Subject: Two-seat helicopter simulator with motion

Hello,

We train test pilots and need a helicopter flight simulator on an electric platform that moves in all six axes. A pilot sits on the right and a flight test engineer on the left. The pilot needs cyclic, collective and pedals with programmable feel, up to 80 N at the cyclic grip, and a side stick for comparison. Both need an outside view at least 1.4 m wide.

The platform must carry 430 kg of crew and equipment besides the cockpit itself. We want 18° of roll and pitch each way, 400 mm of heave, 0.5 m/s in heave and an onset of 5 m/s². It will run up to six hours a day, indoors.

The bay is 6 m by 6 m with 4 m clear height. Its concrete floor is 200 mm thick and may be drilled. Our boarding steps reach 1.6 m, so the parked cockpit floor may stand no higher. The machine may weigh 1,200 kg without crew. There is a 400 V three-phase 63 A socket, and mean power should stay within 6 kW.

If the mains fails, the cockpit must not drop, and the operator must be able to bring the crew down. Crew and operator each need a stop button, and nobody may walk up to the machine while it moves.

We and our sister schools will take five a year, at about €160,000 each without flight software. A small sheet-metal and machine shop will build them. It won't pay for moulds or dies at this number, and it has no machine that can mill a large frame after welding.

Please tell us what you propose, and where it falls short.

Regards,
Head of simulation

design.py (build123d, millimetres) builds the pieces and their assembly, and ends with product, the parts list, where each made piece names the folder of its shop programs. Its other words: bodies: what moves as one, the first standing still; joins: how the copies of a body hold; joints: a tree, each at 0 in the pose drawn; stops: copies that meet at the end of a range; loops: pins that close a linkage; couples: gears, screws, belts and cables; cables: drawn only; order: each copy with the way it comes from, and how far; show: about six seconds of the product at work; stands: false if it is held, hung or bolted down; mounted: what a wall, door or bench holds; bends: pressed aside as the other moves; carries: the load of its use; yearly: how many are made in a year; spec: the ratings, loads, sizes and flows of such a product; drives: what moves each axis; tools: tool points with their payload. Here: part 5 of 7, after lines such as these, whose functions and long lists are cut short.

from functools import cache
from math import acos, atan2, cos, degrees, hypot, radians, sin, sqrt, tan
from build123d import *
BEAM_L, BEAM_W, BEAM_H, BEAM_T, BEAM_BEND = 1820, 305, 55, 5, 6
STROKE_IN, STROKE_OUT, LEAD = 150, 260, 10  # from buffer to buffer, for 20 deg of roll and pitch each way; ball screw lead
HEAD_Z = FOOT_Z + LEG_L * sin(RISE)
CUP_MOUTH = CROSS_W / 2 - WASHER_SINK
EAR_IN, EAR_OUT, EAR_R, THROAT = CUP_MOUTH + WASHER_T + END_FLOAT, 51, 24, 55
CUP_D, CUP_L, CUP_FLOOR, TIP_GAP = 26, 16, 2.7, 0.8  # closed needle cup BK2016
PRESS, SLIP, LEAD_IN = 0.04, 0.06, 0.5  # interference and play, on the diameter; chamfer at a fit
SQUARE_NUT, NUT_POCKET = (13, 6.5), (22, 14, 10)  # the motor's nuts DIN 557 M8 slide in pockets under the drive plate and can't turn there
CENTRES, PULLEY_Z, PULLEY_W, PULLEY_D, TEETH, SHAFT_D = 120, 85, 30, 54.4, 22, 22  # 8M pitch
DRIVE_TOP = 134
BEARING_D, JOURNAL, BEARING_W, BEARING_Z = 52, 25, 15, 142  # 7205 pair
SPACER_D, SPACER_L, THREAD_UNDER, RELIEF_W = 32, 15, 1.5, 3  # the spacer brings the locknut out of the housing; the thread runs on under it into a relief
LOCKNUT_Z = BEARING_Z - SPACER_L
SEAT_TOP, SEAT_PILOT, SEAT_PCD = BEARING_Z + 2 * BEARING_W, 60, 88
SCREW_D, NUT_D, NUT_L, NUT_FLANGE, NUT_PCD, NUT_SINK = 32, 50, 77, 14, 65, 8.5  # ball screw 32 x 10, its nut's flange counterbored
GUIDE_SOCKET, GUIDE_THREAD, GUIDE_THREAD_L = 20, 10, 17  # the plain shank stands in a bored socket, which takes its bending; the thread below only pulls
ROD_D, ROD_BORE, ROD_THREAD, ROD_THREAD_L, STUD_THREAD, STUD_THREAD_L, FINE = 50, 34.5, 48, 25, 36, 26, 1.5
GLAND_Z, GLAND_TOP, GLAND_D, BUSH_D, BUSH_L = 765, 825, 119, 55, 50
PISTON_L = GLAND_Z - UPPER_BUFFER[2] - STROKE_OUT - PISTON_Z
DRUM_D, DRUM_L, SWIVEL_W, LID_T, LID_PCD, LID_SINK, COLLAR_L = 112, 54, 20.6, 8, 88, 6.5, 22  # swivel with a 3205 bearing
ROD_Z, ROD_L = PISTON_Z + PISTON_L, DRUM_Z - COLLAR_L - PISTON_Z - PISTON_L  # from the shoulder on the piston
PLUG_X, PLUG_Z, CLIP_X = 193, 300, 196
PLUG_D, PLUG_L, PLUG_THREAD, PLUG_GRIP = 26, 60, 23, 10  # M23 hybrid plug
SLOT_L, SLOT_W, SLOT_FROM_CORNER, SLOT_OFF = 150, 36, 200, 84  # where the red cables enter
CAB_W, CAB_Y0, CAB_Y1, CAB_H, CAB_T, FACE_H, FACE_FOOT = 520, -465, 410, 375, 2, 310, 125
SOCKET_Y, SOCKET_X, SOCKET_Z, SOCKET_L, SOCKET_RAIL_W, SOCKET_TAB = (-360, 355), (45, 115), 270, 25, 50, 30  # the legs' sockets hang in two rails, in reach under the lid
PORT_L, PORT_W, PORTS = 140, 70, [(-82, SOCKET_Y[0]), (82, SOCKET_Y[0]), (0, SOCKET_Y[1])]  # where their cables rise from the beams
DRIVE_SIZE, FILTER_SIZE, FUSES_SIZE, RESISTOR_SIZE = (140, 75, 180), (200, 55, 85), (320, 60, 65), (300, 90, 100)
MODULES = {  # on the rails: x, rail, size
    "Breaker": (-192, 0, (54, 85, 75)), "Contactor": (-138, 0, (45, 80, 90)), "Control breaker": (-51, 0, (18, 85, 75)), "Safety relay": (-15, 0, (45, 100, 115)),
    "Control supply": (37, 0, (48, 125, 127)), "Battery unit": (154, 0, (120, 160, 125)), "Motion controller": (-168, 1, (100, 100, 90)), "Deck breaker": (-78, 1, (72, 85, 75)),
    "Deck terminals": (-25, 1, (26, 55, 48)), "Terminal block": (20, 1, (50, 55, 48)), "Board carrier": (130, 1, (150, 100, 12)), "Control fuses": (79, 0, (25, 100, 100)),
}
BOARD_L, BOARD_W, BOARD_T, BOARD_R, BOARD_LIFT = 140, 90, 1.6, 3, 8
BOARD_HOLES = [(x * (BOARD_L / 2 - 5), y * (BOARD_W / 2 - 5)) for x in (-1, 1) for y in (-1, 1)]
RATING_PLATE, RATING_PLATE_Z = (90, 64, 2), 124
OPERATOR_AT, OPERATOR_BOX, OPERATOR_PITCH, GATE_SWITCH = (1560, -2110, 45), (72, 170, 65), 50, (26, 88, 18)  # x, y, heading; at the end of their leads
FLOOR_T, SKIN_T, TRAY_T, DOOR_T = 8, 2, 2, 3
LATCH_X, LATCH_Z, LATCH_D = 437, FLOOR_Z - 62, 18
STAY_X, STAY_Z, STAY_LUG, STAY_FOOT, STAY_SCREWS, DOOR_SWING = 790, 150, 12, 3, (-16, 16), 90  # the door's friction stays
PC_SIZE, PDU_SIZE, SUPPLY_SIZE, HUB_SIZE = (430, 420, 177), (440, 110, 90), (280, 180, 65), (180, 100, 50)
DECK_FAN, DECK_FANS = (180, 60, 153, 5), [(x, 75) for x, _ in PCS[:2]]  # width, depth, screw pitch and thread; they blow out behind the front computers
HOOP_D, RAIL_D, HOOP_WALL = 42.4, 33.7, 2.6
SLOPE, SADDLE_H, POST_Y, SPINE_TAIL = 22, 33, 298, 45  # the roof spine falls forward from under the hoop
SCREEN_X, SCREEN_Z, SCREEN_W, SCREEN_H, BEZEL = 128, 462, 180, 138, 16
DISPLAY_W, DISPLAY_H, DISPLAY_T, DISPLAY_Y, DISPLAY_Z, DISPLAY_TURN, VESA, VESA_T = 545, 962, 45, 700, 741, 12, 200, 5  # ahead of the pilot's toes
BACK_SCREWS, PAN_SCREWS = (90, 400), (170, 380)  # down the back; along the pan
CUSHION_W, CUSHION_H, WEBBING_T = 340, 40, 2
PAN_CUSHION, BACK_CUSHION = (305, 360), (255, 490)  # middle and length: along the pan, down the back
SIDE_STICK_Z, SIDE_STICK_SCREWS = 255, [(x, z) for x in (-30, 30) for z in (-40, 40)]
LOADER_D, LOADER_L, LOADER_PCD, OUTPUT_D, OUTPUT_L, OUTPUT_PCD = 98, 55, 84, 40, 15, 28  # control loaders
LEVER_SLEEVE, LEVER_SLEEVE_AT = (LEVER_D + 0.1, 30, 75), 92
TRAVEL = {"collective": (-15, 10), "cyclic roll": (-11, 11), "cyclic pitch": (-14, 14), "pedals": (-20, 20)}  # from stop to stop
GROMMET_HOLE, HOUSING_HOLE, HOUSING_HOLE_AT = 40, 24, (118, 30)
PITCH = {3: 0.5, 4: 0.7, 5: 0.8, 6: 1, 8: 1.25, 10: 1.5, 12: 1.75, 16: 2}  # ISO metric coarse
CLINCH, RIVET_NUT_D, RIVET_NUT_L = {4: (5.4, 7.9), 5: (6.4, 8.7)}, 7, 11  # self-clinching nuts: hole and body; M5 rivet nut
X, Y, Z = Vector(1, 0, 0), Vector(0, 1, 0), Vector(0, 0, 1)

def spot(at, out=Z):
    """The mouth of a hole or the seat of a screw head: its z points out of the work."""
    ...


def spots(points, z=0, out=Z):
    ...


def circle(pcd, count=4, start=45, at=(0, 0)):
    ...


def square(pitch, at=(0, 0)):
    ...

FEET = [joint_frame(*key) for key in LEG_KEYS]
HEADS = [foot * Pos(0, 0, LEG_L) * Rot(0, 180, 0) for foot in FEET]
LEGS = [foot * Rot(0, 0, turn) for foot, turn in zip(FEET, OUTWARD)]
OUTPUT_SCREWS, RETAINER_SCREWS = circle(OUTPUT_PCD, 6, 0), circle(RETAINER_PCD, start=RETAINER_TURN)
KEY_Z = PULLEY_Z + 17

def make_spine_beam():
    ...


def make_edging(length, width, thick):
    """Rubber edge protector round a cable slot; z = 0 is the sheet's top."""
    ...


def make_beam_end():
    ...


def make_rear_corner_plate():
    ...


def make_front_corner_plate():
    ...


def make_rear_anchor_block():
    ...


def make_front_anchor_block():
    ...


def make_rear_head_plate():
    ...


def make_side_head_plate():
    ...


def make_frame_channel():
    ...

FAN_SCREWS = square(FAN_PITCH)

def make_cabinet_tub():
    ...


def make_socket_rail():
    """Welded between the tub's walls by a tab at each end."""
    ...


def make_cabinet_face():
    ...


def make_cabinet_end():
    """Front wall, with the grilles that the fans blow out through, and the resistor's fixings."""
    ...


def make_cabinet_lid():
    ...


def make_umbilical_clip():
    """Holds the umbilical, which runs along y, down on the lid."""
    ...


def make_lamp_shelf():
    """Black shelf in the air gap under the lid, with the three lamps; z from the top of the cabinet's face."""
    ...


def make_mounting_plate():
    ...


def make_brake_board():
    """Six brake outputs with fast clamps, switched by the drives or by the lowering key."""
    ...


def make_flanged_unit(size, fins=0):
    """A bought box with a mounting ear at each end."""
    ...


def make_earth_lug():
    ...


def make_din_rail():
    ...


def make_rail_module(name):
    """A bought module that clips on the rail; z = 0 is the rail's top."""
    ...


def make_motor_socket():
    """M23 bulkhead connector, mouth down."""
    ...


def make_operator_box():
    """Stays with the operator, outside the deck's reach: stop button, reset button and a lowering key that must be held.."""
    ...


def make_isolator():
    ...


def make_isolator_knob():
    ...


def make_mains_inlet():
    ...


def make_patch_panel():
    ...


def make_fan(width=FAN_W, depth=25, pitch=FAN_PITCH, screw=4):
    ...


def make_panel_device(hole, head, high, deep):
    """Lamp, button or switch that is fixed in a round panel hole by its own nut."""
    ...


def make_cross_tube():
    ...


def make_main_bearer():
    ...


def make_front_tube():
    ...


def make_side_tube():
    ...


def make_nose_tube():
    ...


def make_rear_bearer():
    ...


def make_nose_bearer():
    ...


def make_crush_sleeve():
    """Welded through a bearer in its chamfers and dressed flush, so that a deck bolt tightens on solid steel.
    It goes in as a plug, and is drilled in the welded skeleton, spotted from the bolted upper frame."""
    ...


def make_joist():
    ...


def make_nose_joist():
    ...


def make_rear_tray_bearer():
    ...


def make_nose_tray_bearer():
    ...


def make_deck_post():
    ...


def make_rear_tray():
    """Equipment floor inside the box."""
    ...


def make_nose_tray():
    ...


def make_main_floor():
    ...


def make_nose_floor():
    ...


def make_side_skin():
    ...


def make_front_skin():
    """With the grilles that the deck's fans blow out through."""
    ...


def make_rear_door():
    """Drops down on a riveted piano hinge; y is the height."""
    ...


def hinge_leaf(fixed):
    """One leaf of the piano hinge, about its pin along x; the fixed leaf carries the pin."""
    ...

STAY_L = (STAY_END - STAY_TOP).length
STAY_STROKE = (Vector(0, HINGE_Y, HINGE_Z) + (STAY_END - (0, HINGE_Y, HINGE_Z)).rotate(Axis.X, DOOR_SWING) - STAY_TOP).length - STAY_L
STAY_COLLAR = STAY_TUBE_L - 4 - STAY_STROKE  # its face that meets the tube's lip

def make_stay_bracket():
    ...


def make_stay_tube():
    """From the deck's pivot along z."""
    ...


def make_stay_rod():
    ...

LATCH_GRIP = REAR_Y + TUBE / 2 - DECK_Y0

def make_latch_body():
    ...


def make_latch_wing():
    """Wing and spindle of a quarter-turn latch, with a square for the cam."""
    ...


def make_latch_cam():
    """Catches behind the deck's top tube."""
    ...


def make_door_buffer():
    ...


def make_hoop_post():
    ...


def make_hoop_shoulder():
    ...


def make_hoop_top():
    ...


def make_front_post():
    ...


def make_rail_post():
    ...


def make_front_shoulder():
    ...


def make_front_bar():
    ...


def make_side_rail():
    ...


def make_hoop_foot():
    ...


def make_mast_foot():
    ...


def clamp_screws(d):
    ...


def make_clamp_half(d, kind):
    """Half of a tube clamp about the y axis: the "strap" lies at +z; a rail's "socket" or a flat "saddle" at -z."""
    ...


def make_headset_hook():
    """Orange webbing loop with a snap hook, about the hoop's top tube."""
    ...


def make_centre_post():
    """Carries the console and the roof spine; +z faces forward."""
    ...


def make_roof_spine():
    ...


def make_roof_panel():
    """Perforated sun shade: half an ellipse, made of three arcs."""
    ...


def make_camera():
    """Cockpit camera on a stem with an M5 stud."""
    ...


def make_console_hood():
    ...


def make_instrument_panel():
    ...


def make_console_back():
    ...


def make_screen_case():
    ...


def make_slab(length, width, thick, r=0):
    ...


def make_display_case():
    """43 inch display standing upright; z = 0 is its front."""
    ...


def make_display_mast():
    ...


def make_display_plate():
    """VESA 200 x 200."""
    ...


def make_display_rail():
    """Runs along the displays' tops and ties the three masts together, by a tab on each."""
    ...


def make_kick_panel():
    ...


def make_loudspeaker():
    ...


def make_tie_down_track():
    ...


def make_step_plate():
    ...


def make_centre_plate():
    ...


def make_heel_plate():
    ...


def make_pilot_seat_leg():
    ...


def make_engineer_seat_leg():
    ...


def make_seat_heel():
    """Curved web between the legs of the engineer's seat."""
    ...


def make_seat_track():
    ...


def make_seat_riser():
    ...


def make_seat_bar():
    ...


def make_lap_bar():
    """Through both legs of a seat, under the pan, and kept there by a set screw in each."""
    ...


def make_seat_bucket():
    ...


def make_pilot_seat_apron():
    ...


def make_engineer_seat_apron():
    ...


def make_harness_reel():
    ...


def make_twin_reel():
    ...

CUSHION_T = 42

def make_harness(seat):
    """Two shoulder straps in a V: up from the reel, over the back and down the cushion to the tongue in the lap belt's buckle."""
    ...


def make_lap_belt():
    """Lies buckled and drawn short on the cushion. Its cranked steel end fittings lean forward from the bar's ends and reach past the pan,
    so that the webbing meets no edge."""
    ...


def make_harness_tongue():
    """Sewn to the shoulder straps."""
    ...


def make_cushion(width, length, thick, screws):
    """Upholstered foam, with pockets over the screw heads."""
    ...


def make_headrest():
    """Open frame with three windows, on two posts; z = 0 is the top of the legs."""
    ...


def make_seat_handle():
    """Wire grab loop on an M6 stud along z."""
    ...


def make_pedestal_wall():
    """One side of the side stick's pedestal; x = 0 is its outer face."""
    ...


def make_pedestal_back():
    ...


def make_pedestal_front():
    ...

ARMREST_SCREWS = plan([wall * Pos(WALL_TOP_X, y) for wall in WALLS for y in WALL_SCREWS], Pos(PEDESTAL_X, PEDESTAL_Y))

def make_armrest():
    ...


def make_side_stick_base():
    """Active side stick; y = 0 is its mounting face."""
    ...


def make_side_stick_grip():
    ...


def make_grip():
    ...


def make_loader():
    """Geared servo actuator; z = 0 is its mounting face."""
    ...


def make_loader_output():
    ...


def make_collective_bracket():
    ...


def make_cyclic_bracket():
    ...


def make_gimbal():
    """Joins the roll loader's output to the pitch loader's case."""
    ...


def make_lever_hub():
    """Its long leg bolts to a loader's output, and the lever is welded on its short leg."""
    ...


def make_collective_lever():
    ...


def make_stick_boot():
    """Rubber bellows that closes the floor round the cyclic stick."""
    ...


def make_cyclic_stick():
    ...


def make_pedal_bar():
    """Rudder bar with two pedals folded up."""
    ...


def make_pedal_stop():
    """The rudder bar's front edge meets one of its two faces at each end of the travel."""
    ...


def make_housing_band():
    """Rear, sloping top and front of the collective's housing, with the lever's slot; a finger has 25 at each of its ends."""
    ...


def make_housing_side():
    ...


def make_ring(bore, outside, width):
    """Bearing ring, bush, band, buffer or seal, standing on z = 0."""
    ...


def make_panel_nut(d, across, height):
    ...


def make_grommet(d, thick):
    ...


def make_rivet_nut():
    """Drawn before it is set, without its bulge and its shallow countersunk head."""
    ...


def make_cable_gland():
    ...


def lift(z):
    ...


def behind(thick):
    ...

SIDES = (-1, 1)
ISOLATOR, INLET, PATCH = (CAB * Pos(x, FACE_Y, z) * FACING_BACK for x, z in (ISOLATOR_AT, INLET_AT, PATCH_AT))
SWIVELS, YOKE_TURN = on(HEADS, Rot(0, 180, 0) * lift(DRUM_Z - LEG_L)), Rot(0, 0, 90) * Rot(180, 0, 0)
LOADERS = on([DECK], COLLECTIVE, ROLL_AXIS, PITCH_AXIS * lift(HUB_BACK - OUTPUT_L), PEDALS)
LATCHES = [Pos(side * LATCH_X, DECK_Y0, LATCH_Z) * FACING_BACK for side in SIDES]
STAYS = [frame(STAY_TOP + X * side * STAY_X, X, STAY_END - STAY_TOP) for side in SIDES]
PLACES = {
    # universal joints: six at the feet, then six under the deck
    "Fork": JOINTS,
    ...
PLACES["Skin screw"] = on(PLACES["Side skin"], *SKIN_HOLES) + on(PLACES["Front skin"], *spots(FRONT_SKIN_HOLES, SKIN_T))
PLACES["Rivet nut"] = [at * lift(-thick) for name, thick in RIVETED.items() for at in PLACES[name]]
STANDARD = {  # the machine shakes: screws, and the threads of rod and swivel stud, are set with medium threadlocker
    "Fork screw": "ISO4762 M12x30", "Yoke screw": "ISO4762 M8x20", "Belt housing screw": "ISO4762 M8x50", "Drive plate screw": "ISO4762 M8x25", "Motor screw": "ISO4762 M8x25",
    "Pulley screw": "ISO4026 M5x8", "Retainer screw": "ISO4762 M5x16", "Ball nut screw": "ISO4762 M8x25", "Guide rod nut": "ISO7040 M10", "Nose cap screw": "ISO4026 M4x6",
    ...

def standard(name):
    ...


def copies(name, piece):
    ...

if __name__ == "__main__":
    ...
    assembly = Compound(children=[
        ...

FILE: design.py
        *copies("Spine beam", make_spine_beam()),  # Spine beam
        *copies("Beam end", make_beam_end()),  # Beam end
        *copies("Slot edging", make_edging(SLOT_L, SLOT_W, BEAM_T)),  # Slot edging
        *copies("Rear anchor block", make_rear_anchor_block()),  # Rear anchor block
        *copies("Front anchor block", make_front_anchor_block()),  # Front anchor block
        *copies("Rear corner plate", make_rear_corner_plate()),  # Rear corner plate
        *copies("Front corner plate", make_front_corner_plate()),  # Front corner plate
        *standard("Corner screw"),  # Corner screw
        *standard("Anchor stud"),  # Anchor stud
        *standard("Anchor nut"),  # Anchor nut
        *copies("Cabinet tub", make_cabinet_tub()),  # Cabinet tub
        *copies("Cabinet face", make_cabinet_face()),  # Cabinet face
        *copies("Cabinet end", make_cabinet_end()),  # Cabinet end
        *copies("Mounting plate", make_mounting_plate()),  # Mounting plate
        *standard("Cabinet screw"),  # Cabinet screw
        *copies("Cabinet lid", make_cabinet_lid()),  # Cabinet lid
        *standard("Lid screw"),  # Lid screw
        *copies("Umbilical clip", make_umbilical_clip()),  # Umbilical clip
        *standard("Umbilical screw"),  # Umbilical screw
        *standard("Umbilical nut"),  # Umbilical nut
        *copies("Lamp shelf", make_lamp_shelf()),  # Lamp shelf
        *standard("Lamp shelf screw"),  # Lamp shelf screw
        *copies("White lamp", make_panel_device(22, 29, 12, 40)),  # White lamp
        *copies("Green lamp", make_panel_device(22, 29, 12, 40)),  # Green lamp
        *copies("Cabinet stop button", make_panel_device(22, 32, 16, 40)),  # Cabinet stop button
        *copies("Isolator", make_isolator()),  # Isolator
        *copies("Isolator knob", make_isolator_knob()),  # Isolator knob
        *copies("Mains inlet", make_mains_inlet()),  # Mains inlet
        *copies("Rating plate", make_slab(*RATING_PLATE, 6)),  # Rating plate
        *copies("Patch panel", make_patch_panel()),  # Patch panel
        *standard("Face screw"),  # Face screw
        *standard("Face nut"),  # Face nut
        *copies("Fan", make_fan()),  # Fan
        *standard("Fan screw"),  # Fan screw
        *copies("Socket rail", make_socket_rail()),  # Socket rail
        *copies("Port edging", make_edging(PORT_L, PORT_W, CAB_T)),  # Port edging
        *copies("Motor socket", make_motor_socket()),  # Motor socket
        *copies("Servo drive", make_flanged_unit(DRIVE_SIZE, 10)),  # Servo drive
        *copies("Mains filter", make_flanged_unit(FILTER_SIZE)),  # Mains filter
        *copies("Drive fuses", make_flanged_unit(FUSES_SIZE, 18)),  # Drive fuses
        *copies("Braking resistor", make_flanged_unit(RESISTOR_SIZE, 12)),  # Braking resistor
        *standard("Resistor screw"),  # Resistor screw
        *standard("Resistor nut"),  # Resistor nut
        *copies("Resistor grommet", make_grommet(HOUSING_HOLE, CAB_T)),  # Resistor grommet
        *copies("Operator box", make_operator_box()),  # Operator box
        *copies("Operator stop button", make_panel_device(22, 40, 30, 40)),  # Operator stop button
        *copies("Gate switch", make_slab(*GATE_SWITCH, 4)),  # Gate switch
        *standard("Unit screw"),  # Unit screw
        *standard("Clinch nut"),  # Clinch nut
        *standard("Earth stud"),  # Earth stud
        *copies("Earth lock washer", make_ring(5.3, 10, 0.6)),  # Earth lock washer
        *copies("Earth lug", make_earth_lug()),  # Earth lug
        *standard("Earth nut"),  # Earth nut
        *copies("DIN rail", make_din_rail()),  # DIN rail
        *standard("Rail screw"),  # Rail screw

        *copies("Breaker", make_rail_module("Breaker")),  # Breaker
        *copies("Contactor", make_rail_module("Contactor")),  # Contactor
        *copies("Safety relay", make_rail_module("Safety relay")),  # Safety relay
        *copies("Control supply", make_rail_module("Control supply")),  # Control supply
        *copies("Control fuses", make_rail_module("Control fuses")),  # Control fuses
        *copies("Battery unit", make_rail_module("Battery unit")),  # Battery unit
        *copies("Terminal block", make_rail_module("Terminal block")),  # Terminal block
        *copies("Motion controller", make_rail_module("Motion controller")),  # Motion controller
        *copies("Board carrier", make_rail_module("Board carrier")),  # Board carrier
        *copies("Control breaker", make_rail_module("Control breaker")),  # Control breaker
        *copies("Deck breaker", make_rail_module("Deck breaker")),  # Deck breaker
        *copies("Deck terminals", make_rail_module("Deck terminals")),  # Deck terminals
        *copies("Brake board", make_brake_board()),  # Brake board
        *standard("Board screw"),  # Board screw
        *copies("Cable gland", make_cable_gland()),  # Cable gland
        *copies("Gland nut", make_panel_nut(25, 32, 5)),  # Gland nut
        *copies("Lamp nut", make_panel_nut(22, 27, 5)),  # Lamp nut
        *copies("Rear head plate", make_rear_head_plate()),  # Rear head plate
        *copies("Side head plate", make_side_head_plate()),  # Side head plate
        *copies("Frame channel", make_frame_channel()),  # Frame channel
        *standard("Channel screw"),  # Channel screw
        *standard("Deck bolt"),  # Deck bolt
        *copies("Cross tube", make_cross_tube()),  # Cross tube
        *copies("Crush sleeve", make_crush_sleeve()),  # Crush sleeve
        *copies("Main bearer", make_main_bearer()),  # Main bearer
        *copies("Front tube", make_front_tube()),  # Front tube
        *copies("Side tube", make_side_tube()),  # Side tube
        *copies("Nose tube", make_nose_tube()),  # Nose tube
        *copies("Rear bearer", make_rear_bearer()),  # Rear bearer
        *copies("Nose bearer", make_nose_bearer()),  # Nose bearer
        *copies("Joist", make_joist()),  # Joist
        *copies("Nose joist", make_nose_joist()),  # Nose joist
        *copies("Rear tray bearer", make_rear_tray_bearer()),  # Rear tray bearer
        *copies("Nose tray bearer", make_nose_tray_bearer()),  # Nose tray bearer
        *copies("Deck post", make_deck_post()),  # Deck post
        *copies("Rear tray", make_rear_tray()),  # Rear tray
        *copies("Nose tray", make_nose_tray()),  # Nose tray
        *standard("Tray screw"),  # Tray screw
        *copies("Computer", make_flanged_unit(PC_SIZE, 12)),  # Computer
        *copies("Power distributor", make_flanged_unit(PDU_SIZE)),  # Power distributor
        *copies("Loader supply", make_flanged_unit(SUPPLY_SIZE, 10)),  # Loader supply
        *copies("Loader hub", make_flanged_unit(HUB_SIZE, 8)),  # Loader hub
        *copies("Main floor", make_main_floor()),  # Main floor
        *copies("Nose floor", make_nose_floor()),  # Nose floor
        *standard("Floor screw"),  # Floor screw
        *copies("Side skin", make_side_skin()),  # Side skin
        *copies("Front skin", make_front_skin()),  # Front skin
        *copies("Deck fan", make_fan(*DECK_FAN)),  # Deck fan
        *standard("Deck fan screw"),  # Deck fan screw
        *copies("Rear door", make_rear_door()),  # Rear door
        *copies("Door leaf", hinge_leaf(False)),  # Door leaf
        *copies("Door buffer", make_door_buffer()),  # Door buffer
        *copies("Deck leaf", hinge_leaf(True)),  # Deck leaf
        *standard("Hinge rivet"),  # Hinge rivet
        *standard("Hinge screw"),  # Hinge screw
        *copies("Latch body", make_latch_body()),  # Latch body
        *copies("Latch nut", make_panel_nut(LATCH_D, 22, 4)),  # Latch nut
        *copies("Latch wing", make_latch_wing()),  # Latch wing
        *copies("Latch cam", make_latch_cam()),  # Latch cam
        *standard("Cam washer"),  # Cam washer
        *standard("Cam screw"),  # Cam screw
        *standard("Door stud"),  # Door stud
        *copies("Stay bracket", make_stay_bracket()),  # Stay bracket
        *copies("Stay tube", make_stay_tube()),  # Stay tube
        *copies("Stay rod", make_stay_rod()),  # Stay rod
        *standard("Stay screw"),  # Stay screw
        *standard("Stay nut"),  # Stay nut
        *copies("Hoop foot", make_hoop_foot()),  # Hoop foot
        *standard("Hoop screw"),  # Hoop screw
        *copies("Hoop post", make_hoop_post()),  # Hoop post
        *copies("Hoop shoulder", make_hoop_shoulder()),  # Hoop shoulder
        *copies("Hoop top", make_hoop_top()),  # Hoop top
        *copies("Front post", make_front_post()),  # Front post
        *copies("Rail post", make_rail_post()),  # Rail post
        *copies("Front shoulder", make_front_shoulder()),  # Front shoulder
        *copies("Front bar", make_front_bar()),  # Front bar
        *copies("Tube plug", make_panel_device(RAIL_D - 2 * HOOP_WALL + PRESS, RAIL_D, 5, 14)),  # Tube plug
        *copies("Side rail", make_side_rail()),  # Side rail
        *copies("Hoop clamp", make_clamp_half(HOOP_D, "socket")),  # Hoop clamp
        *copies("Post clamp", make_clamp_half(RAIL_D, "socket")),  # Post clamp
        *copies("Spine saddle", make_clamp_half(HOOP_D, "saddle")),  # Spine saddle
        *copies("Hoop clamp strap", make_clamp_half(HOOP_D, "strap")),  # Hoop clamp strap
        *copies("Post clamp strap", make_clamp_half(RAIL_D, "strap")),  # Post clamp strap
        *standard("Clamp screw"),  # Clamp screw
        *standard("Saddle screw"),  # Saddle screw
        *copies("Headset hook", make_headset_hook()),  # Headset hook
        *copies("Mast foot", make_mast_foot()),  # Mast foot
        *standard("Mast screw"),  # Mast screw
        *copies("Centre post", make_centre_post()),  # Centre post
        *copies("Roof spine", make_roof_spine()),  # Roof spine
        *copies("Roof panel", make_roof_panel()),  # Roof panel
        *standard("Roof screw"),  # Roof screw
        *copies("Camera", make_camera()),  # Camera
        *copies("Console hood", make_console_hood()),  # Console hood
        *copies("Instrument panel", make_instrument_panel()),  # Instrument panel
        *copies("Console back", make_console_back()),  # Console back
        *standard("Console screw"),  # Console screw
        *copies("Screen case", make_screen_case()),  # Screen case
        *copies("Screen glass", make_slab(SCREEN_W, SCREEN_H, 1.5)),  # Screen glass
        *standard("Screen screw"),  # Screen screw
        *standard("Screen nut"),  # Screen nut
        *copies("Panel button", make_panel_device(12, 17, 7, 25)),  # Panel button
        *copies("Button nut", make_panel_nut(12, 15, 3)),  # Button nut
        *copies("Crew stop button", make_panel_device(22, 40, 30, 40)),  # Crew stop button
        *copies("Loudspeaker", make_loudspeaker()),  # Loudspeaker
        *copies("Intercom", make_slab(130, 30, 27, 5)),  # Intercom
        *copies("Display mast", make_display_mast()),  # Display mast
        *copies("Display plate", make_display_plate()),  # Display plate
        *copies("Display rail", make_display_rail()),  # Display rail
        *copies("Display case", make_display_case()),  # Display case
        *copies("Display glass", make_slab(DISPLAY_W - 16, DISPLAY_H - 20, 1.5)),  # Display glass
        *standard("Display screw"),  # Display screw
        *copies("Kick panel", make_kick_panel()),  # Kick panel
        *copies("Grommet", make_grommet(GROMMET_HOLE, FLOOR_T)),  # Grommet
        *copies("Tie down track", make_tie_down_track()),  # Tie down track
        *standard("Tie down screw"),  # Tie down screw
        *copies("Step plate", make_step_plate()),  # Step plate
        *copies("Centre plate", make_centre_plate()),  # Centre plate
        *copies("Heel plate", make_heel_plate()),  # Heel plate
        *copies("Engineer seat leg", make_engineer_seat_leg()),  # Engineer seat leg
        *copies("Pilot seat leg", make_pilot_seat_leg()),  # Pilot seat leg
        *copies("Seat heel", make_seat_heel()),  # Seat heel
        *copies("Seat track", make_seat_track()),  # Seat track
        *standard("Seat leg screw"),  # Seat leg screw
        *copies("Seat riser", make_seat_riser()),  # Seat riser
        *standard("Riser screw"),  # Riser screw
        *standard("Track screw"),  # Track screw
        *copies("Seat bar", make_seat_bar()),  # Seat bar
        *copies("Seat bucket", make_seat_bucket()),  # Seat bucket
        *standard("Bucket screw"),  # Bucket screw
        *copies("Engineer seat apron", make_engineer_seat_apron()),  # Engineer seat apron
        *copies("Pilot seat apron", make_pilot_seat_apron()),  # Pilot seat apron
        *standard("Apron screw"),  # Apron screw
        *copies("Harness reel", make_harness_reel()),  # Harness reel
        *copies("Twin reel", make_twin_reel()),  # Twin reel
        *standard("Reel screw"),  # Reel screw
        *standard("Reel nut"),  # Reel nut
        *copies("Lap belt", make_lap_belt()),  # Lap belt
        *standard("Lap belt screw"),  # Lap belt screw
        *copies("Lap bar", make_lap_bar()),  # Lap bar
        *standard("Lap bar screw"),  # Lap bar screw
        *copies("Engineer harness", make_harness("left")),  # Engineer harness
        *copies("Pilot harness", make_harness("right")),  # Pilot harness
        *copies("Harness tongue", make_harness_tongue()),  # Harness tongue
        *copies("Back cushion", make_cushion(290, BACK_CUSHION[1], CUSHION_T, tuple(s - BACK_CUSHION[0] for s in BACK_SCREWS))),  # Back cushion
        *copies("Seat cushion", make_cushion(CUSHION_W, PAN_CUSHION[1], CUSHION_H, tuple(y - PAN_CUSHION[0] for y in PAN_SCREWS))),  # Seat cushion
        *copies("Tan back pad", make_slab(140, 310, 3, 8)),  # Tan back pad
        *copies("Grey back pad", make_slab(140, 310, 3, 8)),  # Grey back pad
        *copies("Headrest", make_headrest()),  # Headrest
        *standard("Headrest screw"),  # Headrest screw
        *copies("Seat handle", make_seat_handle()),  # Seat handle
        *copies("Pedestal wall", make_pedestal_wall()),  # Pedestal wall
        *copies("Pedestal back", make_pedestal_back()),  # Pedestal back
        *copies("Pedestal front", make_pedestal_front()),  # Pedestal front
        *standard("Pedestal screw"),  # Pedestal screw
        *standard("Pedestal nut"),  # Pedestal nut
        *copies("Armrest", make_armrest()),  # Armrest
        *standard("Armrest screw"),  # Armrest screw
        *copies("Side stick base", make_side_stick_base()),  # Side stick base
        *copies("Side stick grip", make_side_stick_grip()),  # Side stick grip
        *standard("Side stick screw"),  # Side stick screw
        *standard("Foot screw"),  # Foot screw
        *copies("Loader", make_loader()),  # Loader
        *copies("Loader output", make_loader_output()),  # Loader output
        *standard("Loader screw"),  # Loader screw
        *standard("Pedal loader screw"),  # Pedal loader screw
        *standard("Output screw"),  # Output screw
        *copies("Collective bracket", make_collective_bracket()),  # Collective bracket
        *copies("Cyclic bracket", make_cyclic_bracket()),  # Cyclic bracket
        *standard("Bracket screw"),  # Bracket screw
        *copies("Gimbal", make_gimbal()),  # Gimbal
        *copies("Lever hub", make_lever_hub()),  # Lever hub
        *copies("Collective lever", make_collective_lever()),  # Collective lever
        *copies("Lever sleeve", make_ring(*LEVER_SLEEVE)),  # Lever sleeve
        *copies("Cyclic stick", make_cyclic_stick()),  # Cyclic stick
        *copies("Stick boot", make_stick_boot()),  # Stick boot
        *copies("Grip", make_grip()),  # Grip
        *copies("Pedal bar", make_pedal_bar()),  # Pedal bar
        *copies("Pedal stop", make_pedal_stop()),  # Pedal stop
        *standard("Pedal stop screw"),  # Pedal stop screw
        *standard("Roll stop"),  # Roll stop
        *copies("Housing band", make_housing_band()),  # Housing band
        *copies("Housing grommet", make_grommet(HOUSING_HOLE, SKIN_T)),  # Housing grommet
        *copies("Housing side", make_housing_side()),  # Housing side
        *standard("Skin screw"),  # Skin screw
        *copies("Rivet nut", make_rivet_nut()),  # Rivet nut
    ])


# ================================================================ product
S235, S355, ALLOY, BEARING_STEEL, SHEET_STEEL = "mild steel S235", "structural steel S355", "alloy steel 42CrMo4", "bearing steel 100Cr6", "steel DC01"
AL, AL_SHEET = "aluminium 6061-T6", "aluminium 5052-H32"
BLACK, DECK_BLACK, CHARCOAL, WHITE, GREY, PALE, SEAT_GREY = (f"{c} paint" for c in ("#17181b", "#0f1116", "#34363b", "#e9e6df", "#9a9ea0", "#c9c6bf", "#63646a"))
MADE = {  # material and finish: pieces
    (ALLOY, "blackened steel"): ["Fork", "Yoke", "Cross", "Swivel stud"],
    (BEARING_STEEL, "#55575c paint"): ["Pin"],
    ("steel C45", "blackened steel"): ["Retainer", "Bearing spacer", "Lap bar"],
    ("steel C45", "chrome"): ["Rod"],
    (AL, BLACK): ["Belt housing", "Drive plate", "Bearing housing", "Swivel housing", "Swivel lid", "Seat track", "Seat riser"],
    (AL, "aluminium"): ["Piston", "Gland"],
    (AL, WHITE): ["Barrel", "Nose cap"],
    ("PA12", "#222326 plastic"): ["Motor cover"],
    ("PC", "clear"): ["Belt window"],
    (AL_SHEET, WHITE): ["Cable cover"],
    (S235, "#26282b paint"): ["Rear beam", "Spine beam", "Beam end", "Rear anchor block", "Front anchor block"],
    (S355, BLACK): ["Rear corner plate", "Front corner plate", "Rear head plate", "Side head plate", "Collective bracket", "Cyclic bracket", "Gimbal", "Lever hub",
                    "Collective lever", "Cyclic stick", "Pedal bar", "Pedal stop"],
    (SHEET_STEEL, GREY): ["Cabinet tub", "Cabinet face", "Cabinet end", "Mounting plate", "Socket rail"],
    (SHEET_STEEL, PALE): ["Cabinet lid"],
    (SHEET_STEEL, BLACK): ["Lamp shelf", "Rear tray", "Nose tray"],
    (SHEET_STEEL, CHARCOAL): ["Pedestal wall", "Pedestal back", "Pedestal front", "Housing band", "Housing side"],
    ("FR4", "green plastic"): ["Brake board"],
    (S235, BLACK): ["Frame channel", "Cross tube", "Main bearer", "Front tube", "Side tube", "Nose tube", "Rear bearer", "Nose bearer", "Joist", "Nose joist", "Deck post", "Crush sleeve",
                    "Rear tray bearer", "Nose tray bearer", "Display rail",
                    "Hoop foot", "Hoop post", "Hoop shoulder", "Hoop top", "Front post", "Rail post", "Front shoulder", "Front bar", "Side rail", "Mast foot", "Centre post", "Roof spine",
                    "Display mast", "Display plate"],
    (AL, DECK_BLACK): ["Main floor", "Nose floor"],
    (AL_SHEET, DECK_BLACK): ["Side skin", "Front skin", "Rear door", "Roof panel", "Tie down track", "Console hood", "Instrument panel", "Console back"],
    (AL_SHEET, PALE): ["Kick panel", "Step plate", "Centre plate", "Heel plate"],
    (AL, SEAT_GREY): ["Engineer seat leg", "Pilot seat leg", "Seat bar"],
    (AL_SHEET, SEAT_GREY): ["Seat bucket", "Seat heel", "Engineer seat apron", "Pilot seat apron"],
}


def thread(male, d, start, end, pitch=None):
    return {"male": male, "d": d, "pitch": pitch or PITCH[d], "from": list(start), "to": list(end)}


def tapped(places, d, depth):
    return [thread(False, d, at.position, (at * lift(-depth)).position) for at in places]


def axial(male, d, z0, z1, pitch=FINE):
    return thread(male, d, (0, 0, z0), (0, 0, z1), pitch)


def unit(name, finish, grams, material="steel", threads=()):
    return {"bought": name, "finish": finish, "material": material, "grams": grams, **({"threads": list(threads)} if threads else {})}


MOTOR = "AC servo motor 400 V 3.1 kW, 10 Nm, 24 Nm peak, 3000 rpm, with 13 Nm 24 V brake, two-wire SIL 2 multi-turn absolute encoder and a PTC thermal protector read through it"
BALL_SCREW = "ball screw 32 x 10 with counterbored flanged nut, long-term lubrication unit and machined end"
THRUST = "sealed angular contact ball bearing 7205 B-2RS, matched for light preload back to back, greased for life, 25 x 52 x 15"
SWIVEL = "double-row angular contact ball bearing 3205-2RS, 25 x 52 x 20.6"
LOADER = "geared servo actuator 48 V 7 A, 48 Nm, 120 Nm peak, with crossed-roller output bearing for 200 Nm of tilt, driver, encoder and button inputs"
HINGE, LATCH, ISOLATOR_NAME = "piano hinge 68 x 1.5, steel", "quarter-turn wing latch with spring detent, grip 48", "rotary isolator 4-pole 400 V 63 A with detent"
DISPLAY, SCREEN = "43 inch LCD display 230 V 90 W, VESA 200", "8.4 inch panel-mount LCD monitor with bezel keys, 12 V 10 W"
SIDE_STICK_NAME, HARNESS = "active side stick 48 V 150 W with self-centring gimbal", "shoulder harness on an inertia reel, 47 webbing, with a tongue for a rotary buckle"
STAY, PULLEY = "telescopic friction lid stay 75 N with end stop and two brackets", "toothed pulley 22-8M-25, bore 22 with keyway"
PULLEY_THREAD = tapped([spot((PULLEY_D / 2, 0, KEY_Z - PULLEY_Z), X)], 5, 11)
STATION = "operator's switch box 24 V: latching mushroom stop with two break contacts, reset button, spring-return key switch 6 A"
DARK, STEEL, LAMP_THREAD = "#1c1d20 plastic", "zinc steel", [axial(True, 22, 0, -40, 1)]
BOUGHT = {
    "Needle cup": unit("closed-end drawn cup needle bearing BK2016-RS, 20 x 26 x 16", "steel", 18),
    "Thrust washer": unit("PTFE-faced steel thrust washer ISO 6525 20 x 36 x 1.5", "bronze", 8),
    "Motor": unit(MOTOR, DARK, 8000, "aluminium", [thread(True, PLUG_THREAD, *[(PLUG_X - CENTRES, 0, PLUG_Z - DRIVE_TOP + z) for z in (0, PLUG_GRIP + 2)], 1)]),
    "Motor nut": unit("square nut DIN 557 M8", STEEL, 6, threads=[axial(False, 8, 0, SQUARE_NUT[1], PITCH[8])]),
    "Motor plug": unit("M23 hybrid cable plug 630 V 30 A, 9 contacts, keyed, for 14 mm cable", STEEL, 110, "zinc", [axial(False, PLUG_THREAD, -PLUG_GRIP, 0, 1)]),
    "Eccentric": unit("eccentric adjusting cam 20 for M6, 2 off centre, hexagon 13", "blackened steel", 20),
    "Motor shaft": unit(MOTOR, "steel", 600),
    "Key": unit("parallel key DIN 6885 A 6 x 6 x 20", "steel", 5),
    "Screw pulley": unit(f"{PULLEY}, flanged", "blackened steel", 320, threads=PULLEY_THREAD),
    "Motor pulley": unit(f"{PULLEY}, plain", "blackened steel", 310, threads=PULLEY_THREAD),
    "Belt": unit("toothed belt 416-8M-12, polyurethane with carbon cord", "black rubber", 25, "rubber"),
    "Thrust outer ring": unit(THRUST, "steel", 80),
    "Thrust inner ring": unit(THRUST, "steel", 50),
    "Swivel outer ring": unit(SWIVEL, "steel", 110),
    "Swivel inner ring": unit(SWIVEL, "steel", 70),
    "Lower buffer": unit("polyurethane buffer ring 38 x 70 x 40, 92 Shore A", "#c8862a rubber", 130, "rubber"),
    "Upper buffer": unit("polyurethane buffer ring 53 x 72 x 30, 92 Shore A", "#c8862a rubber", 66, "rubber"),
    "Ball screw": unit(BALL_SCREW, "steel", 3500, threads=[axial(True, JOURNAL, LOCKNUT_Z + THREAD_UNDER, PULLEY_Z + PULLEY_W)]),
    "Ball nut": unit(BALL_SCREW, "steel", 1000),
    "Locknut": unit("bearing locknut KM5, M25 x 1.5, self-locking", "blackened steel", 25, threads=[axial(False, JOURNAL, 0, 7)]),
    "Guide band": unit("PTFE guide tape 15 x 1.5, cut for a 115 bore", "#7a5a34 plastic", 18, "PTFE") | {"flexible": True},
    "Guide bush": unit("wrapped plain bush 12 x 14 x 20", "bronze", 6, "bronze"),
    "Rod bush": unit("wrapped plain bush 50 x 55 x 50", "bronze", 160, "bronze"),
    "Wiper": unit("metal-cased rod wiper 50 x 62 x 7, NBR", "black rubber", 20, "rubber NBR"),
    "Guide rod": unit("hardened ground shaft 12 g6 with M10 ends and a hexagon socket", "chrome", 610,
                      threads=[axial(True, GUIDE_THREAD, *ends) for ends in ((-GUIDE_SOCKET, -GUIDE_SOCKET - GUIDE_THREAD_L), (GLAND_TOP - 6 - SEAT_TOP, GLAND_TOP + 12 - SEAT_TOP))]),
    "Grease nipple": unit("grease nipple DIN 71412 A M6", STEEL, 5, threads=[axial(True, 6, 0, -5, 1)]),
    "Breather": unit("sintered press-in breather for a 16 H7 hole", "bronze", 15, "bronze"),
    "White lamp": unit("22 mm pilot lamp, white LED 24 V 20 mA", "white plastic", 25, "PC", LAMP_THREAD),
    "Green lamp": unit("22 mm pilot lamp, green LED 24 V 20 mA", "#19c37d plastic", 25, "PC", LAMP_THREAD),
    "Cabinet stop button": unit("22 mm stop button, two break contacts 24 V 2 A", "#b3202a plastic", 40, "PC", LAMP_THREAD),
    "Crew stop button": unit("22 mm mushroom stop button, two break contacts 24 V 2 A", "#b3202a plastic", 60, "PC", LAMP_THREAD),
    "Panel button": unit("12 mm panel push button 24 V 1 A", "#8b8e94 plastic", 8, "PC", [axial(True, 12, 0, -25, 1)]),
    "Lamp nut": unit("panel nut M22 x 1", DARK, 2, "PA6", [axial(False, 22, 0, 5, 1)]),
    "Button nut": unit("panel nut M12 x 1", STEEL, 2, threads=[axial(False, 12, 0, 3, 1)]),
    "Gland nut": unit("gland locknut M25 x 1.5", STEEL, 15, threads=[axial(False, 25, 0, 5)]),
    "Latch nut": unit("panel nut M18 x 1", STEEL, 5, threads=[axial(False, LATCH_D, 0, 4, 1)]),
    "Isolator": unit(ISOLATOR_NAME, DARK, 180, "PA6"),
    "Isolator knob": unit(ISOLATOR_NAME, DARK, 20, "PA6"),
    "Mains inlet": unit("flanged mains inlet 400 V 63 A, 3 + N + PE, with cord grip", DARK, 70, "PA6"),
    "Rating plate": unit("self-adhesive plate 90 x 64", "white plastic", 12, "ABS"),
    "Patch panel": unit("connector panel with six RJ45 and six M12 sockets", "#dcdad2 plastic", 420, "ABS"),
    "Fan": unit("fan 120 x 25, 24 V 4 W", DARK, 160, "PBT", tapped(spots(FAN_SCREWS), 4, 25)),
    "Deck fan": unit("fan 180 x 60, 230 V 50 W, 600 m3/h free, 300 m3/h at 60 Pa", DARK, 1500, "aluminium", tapped(spots(square(DECK_FAN[2])), DECK_FAN[3], 15)),
    "Motor socket": unit("M23 hybrid bulkhead connector 630 V 30 A, 9 contacts, keyed", STEEL, 100, "zinc", [axial(True, 25, 0, 16), axial(True, PLUG_THREAD, -SOCKET_L, PLUG_GRIP + 2 - SOCKET_L, 1)]),
    "Servo drive": unit("servo drive 400 V 3.5 kW, 9 A, 22 A peak, EtherCAT, 24 V 1 A logic, safe torque off, safe brake output, safe speed limit by position and dynamic brake relay", "#d9dadb plastic", 2300, "aluminium"),
    "Mains filter": unit("three-phase and neutral mains filter 400 V 42 A", "aluminium", 1400, "aluminium"),
    "Braking resistor": unit("braking resistor 40 ohm 1000 W in a perforated guard, with thermal switch", STEEL, 2400),
    "Drive fuses": unit("fuse block 400 V with six 3-pole branches of 16 A", "#e4e4e0 plastic", 1100, "PA6"),
    "Battery unit": unit("DC UPS 24 V 20 A with 3.4 Ah lead battery, 1 A charger and fuse, clips on a rail", "#55595e plastic", 3800),
    "Operator box": unit(STATION, "#e8c21a plastic", 420, "PC"),
    "Operator stop button": unit(STATION, "#b3202a plastic", 60, "PC"),
    "Gate switch": unit("coded two-channel safety switch 24 V for the barrier's gate and the boarding steps", "#b3202a plastic", 70, "PA6"),
    "Resistor grommet": unit("rubber grommet for a 24 hole in 2 sheet", "black rubber", 3, "silicone"),
    "Port edging": unit("rubber edge protector for 2 sheet, cut to length", "black rubber", 15, "rubber EPDM"),
    "Earth lock washer": unit("serrated lock washer DIN 6798 A 5.3", STEEL, 0.3),
    "Earth lug": unit("ring cable lug M5 for 6 mm2 earth wire", "copper", 3, "copper"),
    "Cable clip": unit("cable clamp 22, P-clip DIN 3016", STEEL, 12),
    "Umbilical clip": unit("cable clamp 15, rubber-lined P-clip DIN 3016", STEEL, 9),
    "Grommet": unit("rubber grommet for a 40 hole in 8 plate", "black rubber", 8, "rubber EPDM"),
    "Housing grommet": unit("rubber grommet for a 24 hole in 2 sheet", "black rubber", 3, "rubber EPDM"),
    "Slot edging": unit("rubber edge protector for 5 plate, cut to length", "black rubber", 15, "rubber EPDM"),
    "Rivet nut": unit("steel rivet nut M5, small countersunk head, grip 3", STEEL, 1.5, threads=[axial(False, 5, -5, -RIVET_NUT_L, PITCH[5])]),
    "DIN rail": unit("mounting rail EN 60715 35 x 7.5", STEEL, 150),
    "Breaker": unit("circuit breaker 3 + N 400 V C40, clips on a rail", "#e4e4e0 plastic", 340, "PA6"),
    "Control breaker": unit("circuit breaker 1 + N 230 V C10, clips on a rail", "#e4e4e0 plastic", 120, "PA6"),
    "Deck breaker": unit("residual-current circuit breaker 3 + N 400 V C16 30 mA, clips on a rail", "#e4e4e0 plastic", 480, "PA6"),
    "Deck terminals": unit("terminal block set 400 V 16 A with earth, signal terminals and RJ45 coupler, clips on a rail", "#8a8d90 plastic", 90, "PA6"),
    "Contactor": unit("contactor 3-pole 400 V 50 A with mirror contact, coil 24 V, clips on a rail", "#55595e plastic", 520, "PA6"),
    "Safety relay": unit("two-channel safety relay 24 V 6 A with monitored manual reset and outputs delayed 0.5 s, clips on a rail", "#e8c21a plastic", 350, "PA6"),
    "Control supply": unit("power supply 230 V to 24 V 20 A, clips on a rail", "aluminium", 950, "aluminium"),
    "Control fuses": unit("electronic fuse module 24 V 20 A with three channels, clips on a rail", "#8a8d90 plastic", 120, "PA6"),
    "Terminal block": unit("terminal block set 400 V 57 A with earth, clips on a rail", "#8a8d90 plastic", 180, "PA6"),
    "Motion controller": unit("real-time motion controller 24 V 20 W, EtherCAT, clips on a rail", "#3c4f7a plastic", 800, "aluminium"),
    "Board carrier": unit("circuit board carrier, clips on a rail", "#3f7d4b plastic", 110, "PA6", tapped(spots(BOARD_HOLES, MODULES["Board carrier"][2][2] + BOARD_LIFT), 3, BOARD_LIFT)),
    "Cable gland": unit("cable gland M25 x 1.5", DARK, 15, "PA6", [axial(True, 25, 0, -10)]),
    "Computer": unit("4U industrial computer 230 V 500 W with fans", CHARCOAL, 16000),
    "Power distributor": unit("power distributor 3 x 230 V 16 A with breakers, 12 V outlet, network switch and signal terminals", CHARCOAL, 3800),
    "Loader supply": unit("power supply 230 V to 48 V 62 A, 80 A for 5 s, with fan and remote on-off input", "aluminium", 4000, "aluminium"),
    "Loader hub": unit("48 V 80 A distribution hub with five electronic fuses, shunt regulator and EtherCAT junction", "aluminium", 900, "aluminium"),
    "Door buffer": unit("self-adhesive rubber buffer 12 x 6, 50 Shore A", "black rubber", 1, "rubber EPDM"),
    "Door leaf": unit(HINGE, BLACK, 800),
    "Deck leaf": unit(HINGE, BLACK, 900),
    "Latch body": unit(LATCH, DARK, 30, "zinc", [axial(True, LATCH_D, 0, -18, 1)]),
    "Latch wing": unit(LATCH, "#3a3c42 plastic", 60, "zinc", tapped([behind(LATCH_GRIP + 4)], 4, 12)),
    "Latch cam": unit("straight latch cam 44 long, square 7", STEEL, 16),
    "Stay bracket": unit(STAY, STEEL, 20),
    "Stay tube": unit(STAY, STEEL, 120),
    "Stay rod": unit(STAY, STEEL, 45),
    "Tube plug": unit("ribbed tube plug for 33.7 tube", DARK, 6, "LDPE"),
    "Hoop clamp": unit("split tee clamp 42.4 to 33.7", CHARCOAL, 220, "aluminium", tapped(spots(clamp_screws(HOOP_D), -0.5), 6, 13.5)),
    "Post clamp": unit("split tee clamp 33.7 to 33.7", CHARCOAL, 190, "aluminium", tapped(spots(clamp_screws(RAIL_D), -0.5), 6, 13.5)),
    "Spine saddle": unit("half coupler 42.4 with M8 foot", CHARCOAL, 140, "aluminium", tapped(spots(clamp_screws(HOOP_D), -0.5), 6, 13.5) + [axial(False, 8, -SADDLE_H, -HOOP_D / 2, 1.25)]),
    "Hoop clamp strap": unit("clamp strap 42.4", "aluminium", 70, "aluminium"),
    "Post clamp strap": unit("clamp strap 33.7", "aluminium", 60, "aluminium"),
    "Headset hook": unit("hook-and-loop hanging strap with snap hook", "#f4641e fabric", 35, "fabric"),
    "Camera": unit("USB camera 5 V 2 W on a stem", DARK, 210, "ABS", [axial(True, 5, 0, -12, PITCH[5])]),
    "Screen case": unit(SCREEN, DARK, 1100, "aluminium"),
    "Screen glass": unit(SCREEN, "#5b9be0 plastic", 100, "acrylic"),
    "Display case": unit(DISPLAY, DARK, 8200, "ABS", tapped(spots(square(VESA), -DISPLAY_T, -Z), 6, 14)),
    "Display glass": unit(DISPLAY, "#1878f0 plastic", 1800, "acrylic"),
    "Loudspeaker": unit("active subwoofer 230 V 100 W", DARK, 7000, "MDF"),
    "Intercom": unit("USB headset intercom 5 V 2 W", "#b9bbbd plastic", 180, "aluminium"),
    "Harness reel": unit(HARNESS, "#9a9784 paint", 520),
    "Twin reel": unit(HARNESS, "#6d6b64 paint", 780),
    "Engineer harness": unit(HARNESS, "#26262c fabric", 260, "fabric"),
    "Pilot harness": unit(HARNESS, "#8c8a90 fabric", 260, "fabric"),
    "Lap belt": unit("lap belt, 47 webbing, with two adjusters for 520 to 1300 between its bolts, rotary buckle, 24 V buckle switch on a coiled lead and cranked end fittings", "#26262c fabric", 600, "fabric"),
    "Harness tongue": unit(HARNESS, "chrome", 45),
    "Back cushion": unit("helicopter seat back cushion", "#1d1e24 fabric", 700, "foam"),
    "Seat cushion": unit("helicopter seat cushion", "#1d1e24 fabric", 900, "foam"),
    "Tan back pad": unit("seat back lining", "#6f655a fabric", 60, "fabric"),
    "Grey back pad": unit("seat back lining", "#4d4950 fabric", 60, "fabric"),
    "Headrest": unit("open-frame headrest on two 10 mm posts", "#202228 plastic", 750, "steel"),
    "Seat handle": unit("loop handle with M6 stud", STEEL, 70, threads=[axial(True, 6, 0, -12, 1)]),
    "Armrest": unit("armrest pad with M5 inserts", "#3a3d45 plastic", 1300, "ABS", tapped(spots(ARMREST_SCREWS, 0, -Z), 5, 14)),
    "Side stick base": unit(SIDE_STICK_NAME, DARK, 4200, "aluminium", tapped([spot((x, 0, z), -Y) for x, z in SIDE_STICK_SCREWS], 5, 12)),
    "Side stick grip": unit(SIDE_STICK_NAME, DARK, 400, "ABS"),
    "Grip": unit("helicopter control grip for 22 tube", DARK, 260, "ABS"),
    "Lever sleeve": unit("aluminium hand sleeve 30 x 75 for 22 tube", "aluminium", 65, "aluminium"),
    "Stick boot": unit("rubber control stick bellows for 22 tube", "black rubber", 90, "rubber CR"),
    "Loader": unit(LOADER, CHARCOAL, 1100, "aluminium", tapped(spots(circle(LOADER_PCD)), 5, 12)),
    "Loader output": unit(LOADER, "steel", 200, threads=tapped(spots(OUTPUT_SCREWS, OUTPUT_L), 6, 14)),
}
PLANNED_THREADS = {
    "Piston": [axial(False, ROD_THREAD, PISTON_L, NUT_L - NUT_FLANGE + 2)],
    "Rod": [axial(True, ROD_THREAD, -ROD_THREAD_L, -3), axial(False, STUD_THREAD, ROD_L, ROD_L - STUD_THREAD_L - 4)],
    "Swivel stud": [axial(True, STUD_THREAD, -COLLAR_L - STUD_THREAD_L, -COLLAR_L - 3), axial(True, JOURNAL, SWIVEL_W + 10, SWIVEL_W - 0.5)],
}
PIECES = {
    **{name: {"folder": name.lower().replace(" ", "_"), "material": material, "finish": finish, **({"threads": PLANNED_THREADS[name]} if name in PLANNED_THREADS else {})}
       for (material, finish), names in MADE.items() for name in names},
    **BOUGHT,
    **{name: {"bought": size} for name, size in STANDARD.items()},
    "Door stud": {"bought": STANDARD["Door stud"], "finish": DECK_BLACK},
}


def every(*names):
    return [f"{name}-{k + 1}" for name in names for k in range(len(PLACES[name]))]


def share(name, k, of=6):
    """The k-th of so many equal shares of a piece's copies: those of one leg, joint or seat."""
    count = len(PLACES[name]) // of
    return every(name)[k * count:(k + 1) * count]


def shares(names, k, of=6):
    return [copy for name in names for copy in share(name, k, of)]


def place(copy):
    name, _, number = copy.rpartition("-")
    return PLACES[name][int(number) - 1]


def way(at, along=Z):
    """A direction of a frame, in the product's axes."""
    return (at * Pos(along)).position - at.position


def point(at, x=0, y=0, z=0):
    return (at * Pos(x, y, z)).position


# ---------------------------------------------------------------- bodies, joints and drives
BODIES, MOVES, LOOPS, STOPS, COUPLES, SERVOS, JOINS = {"base": []}, [], [], [], [], [], []
BARREL_PIECES = ["Belt housing", "Belt housing screw", "Breather", "Drive plate", "Drive plate screw", "Motor", "Motor screw", "Belt", "Bearing housing", "Thrust outer ring", "Retainer", "Retainer screw",
                 "Lower buffer", "Guide rod", "Guide rod nut", "Barrel", "Grease nipple", "Gland", "Rod bush", "Upper buffer", "Nose cap", "Wiper", "Nose cap screw", "Motor cover",
                 "Motor cover screw", "Cable clip", "Cable clip screw", "Cable cover", "Cable cover screw", "Housing dowel", "Eccentric", "Eccentric screw", "Motor nut",
                 "Belt window", "Belt window screw"]
ROD_PIECES = ["Ball nut", "Ball nut screw", "Piston", "Guide band", "Guide bush", "Rod", "Swivel stud", "Swivel inner ring"]
EARTH_PIECES, HANDS = ["Earth lock washer", "Earth lug", "Earth nut"], ("left", "right")
SWIVEL_PIECES = ["Swivel lid", "Swivel outer ring", "Swivel housing", "Swivel lid screw"]
CROSS_PIECES, YOKE_PIECES = ["Cross", "Needle cup", "Thrust washer"], ["Yoke", "Yoke screw", "Yoke dowel"]
FOOT_SWING, HEAD_SWING = [-30, 30], [-45, 45]  # no stops of their own: the strokes keep them within 28 and 42 deg


def hinge(name, parent, child, at, along, swing=None, **more):
    return {"name": name, "type": "hinge", "on": parent, "moves": child, "at": at.position, "axis": way(at, along), **({"range": swing} if swing else {}), **more}


def join(kind, first, *others):
    JOINS.extend([first, other, kind] for other in others)

for k, leg in enumerate(LEGS):
    n, head = k + 1, k + 6
    keyed = [share("Key", k), shares(["Screw pulley", "Motor pulley"], k), share("Pulley screw", k)]
    BODIES |= {
        f"foot cross {n}": shares(CROSS_PIECES, k, 12),
        f"barrel {n}": shares(BARREL_PIECES, k) + shares(YOKE_PIECES, k, 12) + share("Pin", k, 12)[2:] + share("Pin keeper", k, 12)[2:] + [f"Motor plug-{n}"],
        f"screw {n}": shares(["Ball screw", "Thrust inner ring", "Bearing spacer"], k) + share("Locknut", k, 12) + [pair[0] for pair in keyed],
        f"rotor {n}": share("Motor shaft", k) + [pair[1] for pair in keyed],
        f"rod {n}": shares(ROD_PIECES, k) + share("Locknut", head, 12),
        f"swivel {n}": shares(SWIVEL_PIECES, k) + shares(YOKE_PIECES, head, 12) + share("Pin", head, 12)[2:] + share("Pin keeper", head, 12)[2:],
        f"head cross {n}": shares(CROSS_PIECES, head, 12),
    }
    MOVES += [
        hinge(f"foot pin {n}", "base", f"foot cross {n}", FEET[k], X, FOOT_SWING),
        hinge(f"foot yoke {n}", f"foot cross {n}", f"barrel {n}", FEET[k], Y, FOOT_SWING),
        {"name": f"leg {n}", "type": "slide", "on": f"barrel {n}", "moves": f"rod {n}", "at": point(leg, z=GLAND_TOP), "axis": way(leg), "range": [-STROKE_IN, STROKE_OUT]},
        hinge(f"screw {n}", f"barrel {n}", f"screw {n}", leg * lift(BEARING_Z + BEARING_W), Z),
        hinge(f"motor {n}", f"barrel {n}", f"rotor {n}", place(f"Motor-{n}"), Z),
        hinge(f"swivel {n}", f"rod {n}", f"swivel {n}", SWIVELS[k] * lift(SWIVEL_W / 2), Z),
        hinge(f"head yoke {n}", f"swivel {n}", f"head cross {n}", HEADS[k], Y, HEAD_SWING),
    ]
    if k == 0:
        MOVES.append(hinge("deck pin", "head cross 1", "deck", HEADS[k], X, HEAD_SWING))
    else:
        LOOPS += [{"between": [f"head cross {n}", "deck"], "at": point(HEADS[k], x=side * (CUP_MOUTH - CUP_L / 2)), "axis": way(HEADS[k], X)} for side in SIDES]  # the fork's two pins
    STOPS += [{"joint": f"leg {n}", "at": -STROKE_IN, "between": [f"Ball nut-{n}", f"Lower buffer-{n}"]}, {"joint": f"leg {n}", "at": STROKE_OUT, "between": [f"Piston-{n}", f"Upper buffer-{n}"]}]
    COUPLES += [{"follows": f"screw {n}", "drive": f"leg {n}", "ratio": -360 / LEAD, "between": [f"Ball screw-{n}", f"Ball nut-{n}"], "unit": True},
                *[{"follows": f"motor {n}", "drive": f"screw {n}", "between": keyed[1][::-1], "belt": belt} for belt in share("Belt", k)]]
    # 10 and 24 Nm at 3000 rpm, 1:1 on a 10 mm lead, at 85 % efficiency
    SERVOS.append({"joint": f"leg {n}", "by": [f"Motor-{n}", f"Motor shaft-{n}"], "rated": 5300, "peak": 12800, "speed": 500, "brake": True})
    join("press", f"Piston-{n}", *share("Guide bush", k))
    join("press", f"Gland-{n}", f"Rod bush-{n}")
    join("press", f"Nose cap-{n}", f"Wiper-{n}")
    join("press", f"Barrel-{n}", f"Breather-{n}")
    join("glue", f"Retainer-{n}", f"Lower buffer-{n}")
    join("glue", f"Gland-{n}", f"Upper buffer-{n}")
    join("press", f"Belt housing-{n}", *share("Housing dowel", k))
for k in range(12):
    join("press", f"Cross-{k + 1}", *share("Needle cup", k, 12))
    join("press", f"Fork-{k + 1}", *share("Pin", k, 12)[:2], *share("Fork dowel", k, 12))
    join("press", f"Yoke-{k + 1}", *share("Pin", k, 12)[2:], *share("Yoke dowel", k, 12))

BODIES |= {
    "isolator knob": ["Isolator knob-1"],
    "door": every("Rear door", "Door leaf", "Hinge rivet", "Latch body", "Latch nut", "Door stud", "Stay nut") + share("Stay bracket", 1, 2) + shares(EARTH_PIECES, 4, 5),
    **{f"{side} latch": shares(["Latch wing", "Latch cam", "Cam washer", "Cam screw"], k, 2) for k, side in enumerate(HANDS)},
    **{f"{side} {name.lower()}": share(name, k, 2) for k, side in enumerate(HANDS) for name in ("Stay tube", "Stay rod")},
    "collective": ["Loader output-1", "Lever hub-1", "Collective lever-1", "Lever sleeve-1", "Grip-1", *share("Output screw", 0, 4)],
    "gimbal": ["Loader output-2", "Gimbal-1", "Loader-3", *share("Output screw", 1, 4), *share("Loader screw", 2, 3)],
    "cyclic": ["Loader output-3", "Lever hub-2", "Cyclic stick-1", "Grip-2", *share("Output screw", 2, 4)],
    "pedals": ["Loader output-4", "Pedal bar-1", *share("Output screw", 3, 4)],
    "side stick": ["Side stick grip-1"],
}
MOVING = {copy for members in BODIES.values() for copy in members}
BODIES["deck"] = [copy for copy in every(*PLACES) if copy not in MOVING and (place(copy).position.Z > HEAD_Z - EAR_OUT)]
MOVES += [
    hinge("isolator", "base", "isolator knob", ISOLATOR, Z, [0, 90], holds_by=["Isolator-1", "Isolator knob-1"]),
    hinge("door", "deck", "door", place("Door leaf-1"), X, [0, DOOR_SWING], after={"left latch": 90, "right latch": 90}, holds_by=["Latch cam-1", "Cross tube-2"]),
    *[hinge(f"{side} latch", "door", f"{side} latch", LATCHES[k], Z, holds_by=[f"Latch body-{k + 1}", f"Latch wing-{k + 1}"]) for k, side in enumerate(HANDS)],
    hinge("collective", "deck", "collective", LOADERS[0], Z, TRAVEL["collective"]),
    hinge("cyclic roll", "deck", "gimbal", LOADERS[1], Z, TRAVEL["cyclic roll"]),
    hinge("cyclic pitch", "gimbal", "cyclic", LOADERS[2], Z, TRAVEL["cyclic pitch"]),
    hinge("pedals", "deck", "pedals", LOADERS[3], Z, TRAVEL["pedals"]),
    {"name": "side stick", "type": "ball", "on": "deck", "moves": "side stick", "at": place("Side stick grip-1").position, "axis": Z, "range": [-12, 12],
     "holds_by": ["Side stick base-1", "Side stick grip-1"]},  # its own two motors load and centre it, inside the bought unit
]
for k, side in enumerate(HANDS):
    tube, rod = f"Stay tube-{k + 1}", f"Stay rod-{k + 1}"
    MOVES += [hinge(f"{side} stay pivot", "deck", f"{side} stay tube", STAYS[k], X),
              {"name": f"{side} stay", "type": "slide", "on": f"{side} stay tube", "moves": f"{side} stay rod", "at": point(STAYS[k], z=STAY_COLLAR), "axis": way(STAYS[k]),
               "range": [0, STAY_STROKE], "holds_by": [tube, rod]}]
    LOOPS.append({"between": [f"{side} stay rod", "door"], "at": point(STAYS[k], z=STAY_L), "axis": X})
    STOPS.append({"joint": "door", "at": DOOR_SWING, "between": [rod, tube]})
SERVOS += [{"joint": name, "by": [f"Loader-{k + 1}", f"Loader output-{k + 1}"], "rated": 48, "peak": 120, "speed": 200, "brake": False} for k, name in enumerate(TRAVEL)]
for name, moving, fixed in (("collective", "Lever hub-1", ["Collective bracket-1"] * 2), ("cyclic roll", "Gimbal-1", every("Roll stop")), ("cyclic pitch", "Lever hub-2", ["Gimbal-1"] * 2),
                            ("pedals", "Pedal bar-1", ["Pedal stop-1"] * 2)):
    STOPS += [{"joint": name, "at": at, "between": [moving, stop]} for at, stop in zip(TRAVEL[name], fixed)]

# ---------------------------------------------------------------- joins; steel is MIG welded, aluminium TIG
join("weld", "Rear beam-1", "Spine beam-1", "Beam end-1", "Beam end-2")
join("weld", "Spine beam-1", "Beam end-3")
join("weld", "Cabinet tub-1", "Cabinet face-1", "Cabinet end-1", "Mounting plate-1", *every("Socket rail"))
CLINCHED = {  # self-clinching nuts and studs, by their sheet
    "Cabinet face-1": every("Face nut"), "Cabinet end-1": every("Resistor nut"), "Instrument panel-1": every("Screen nut"), "Rear door-1": every("Door stud"),
    "Cabinet lid-1": every("Umbilical nut"),
    **{f"Pedestal wall-{k + 1}": share("Pedestal nut", k, 2) for k in range(2)}, **{f"{crew} seat apron-1": share("Reel nut", k, 2) for k, crew in enumerate(("Engineer", "Pilot"))},
}
nuts = every("Clinch nut")
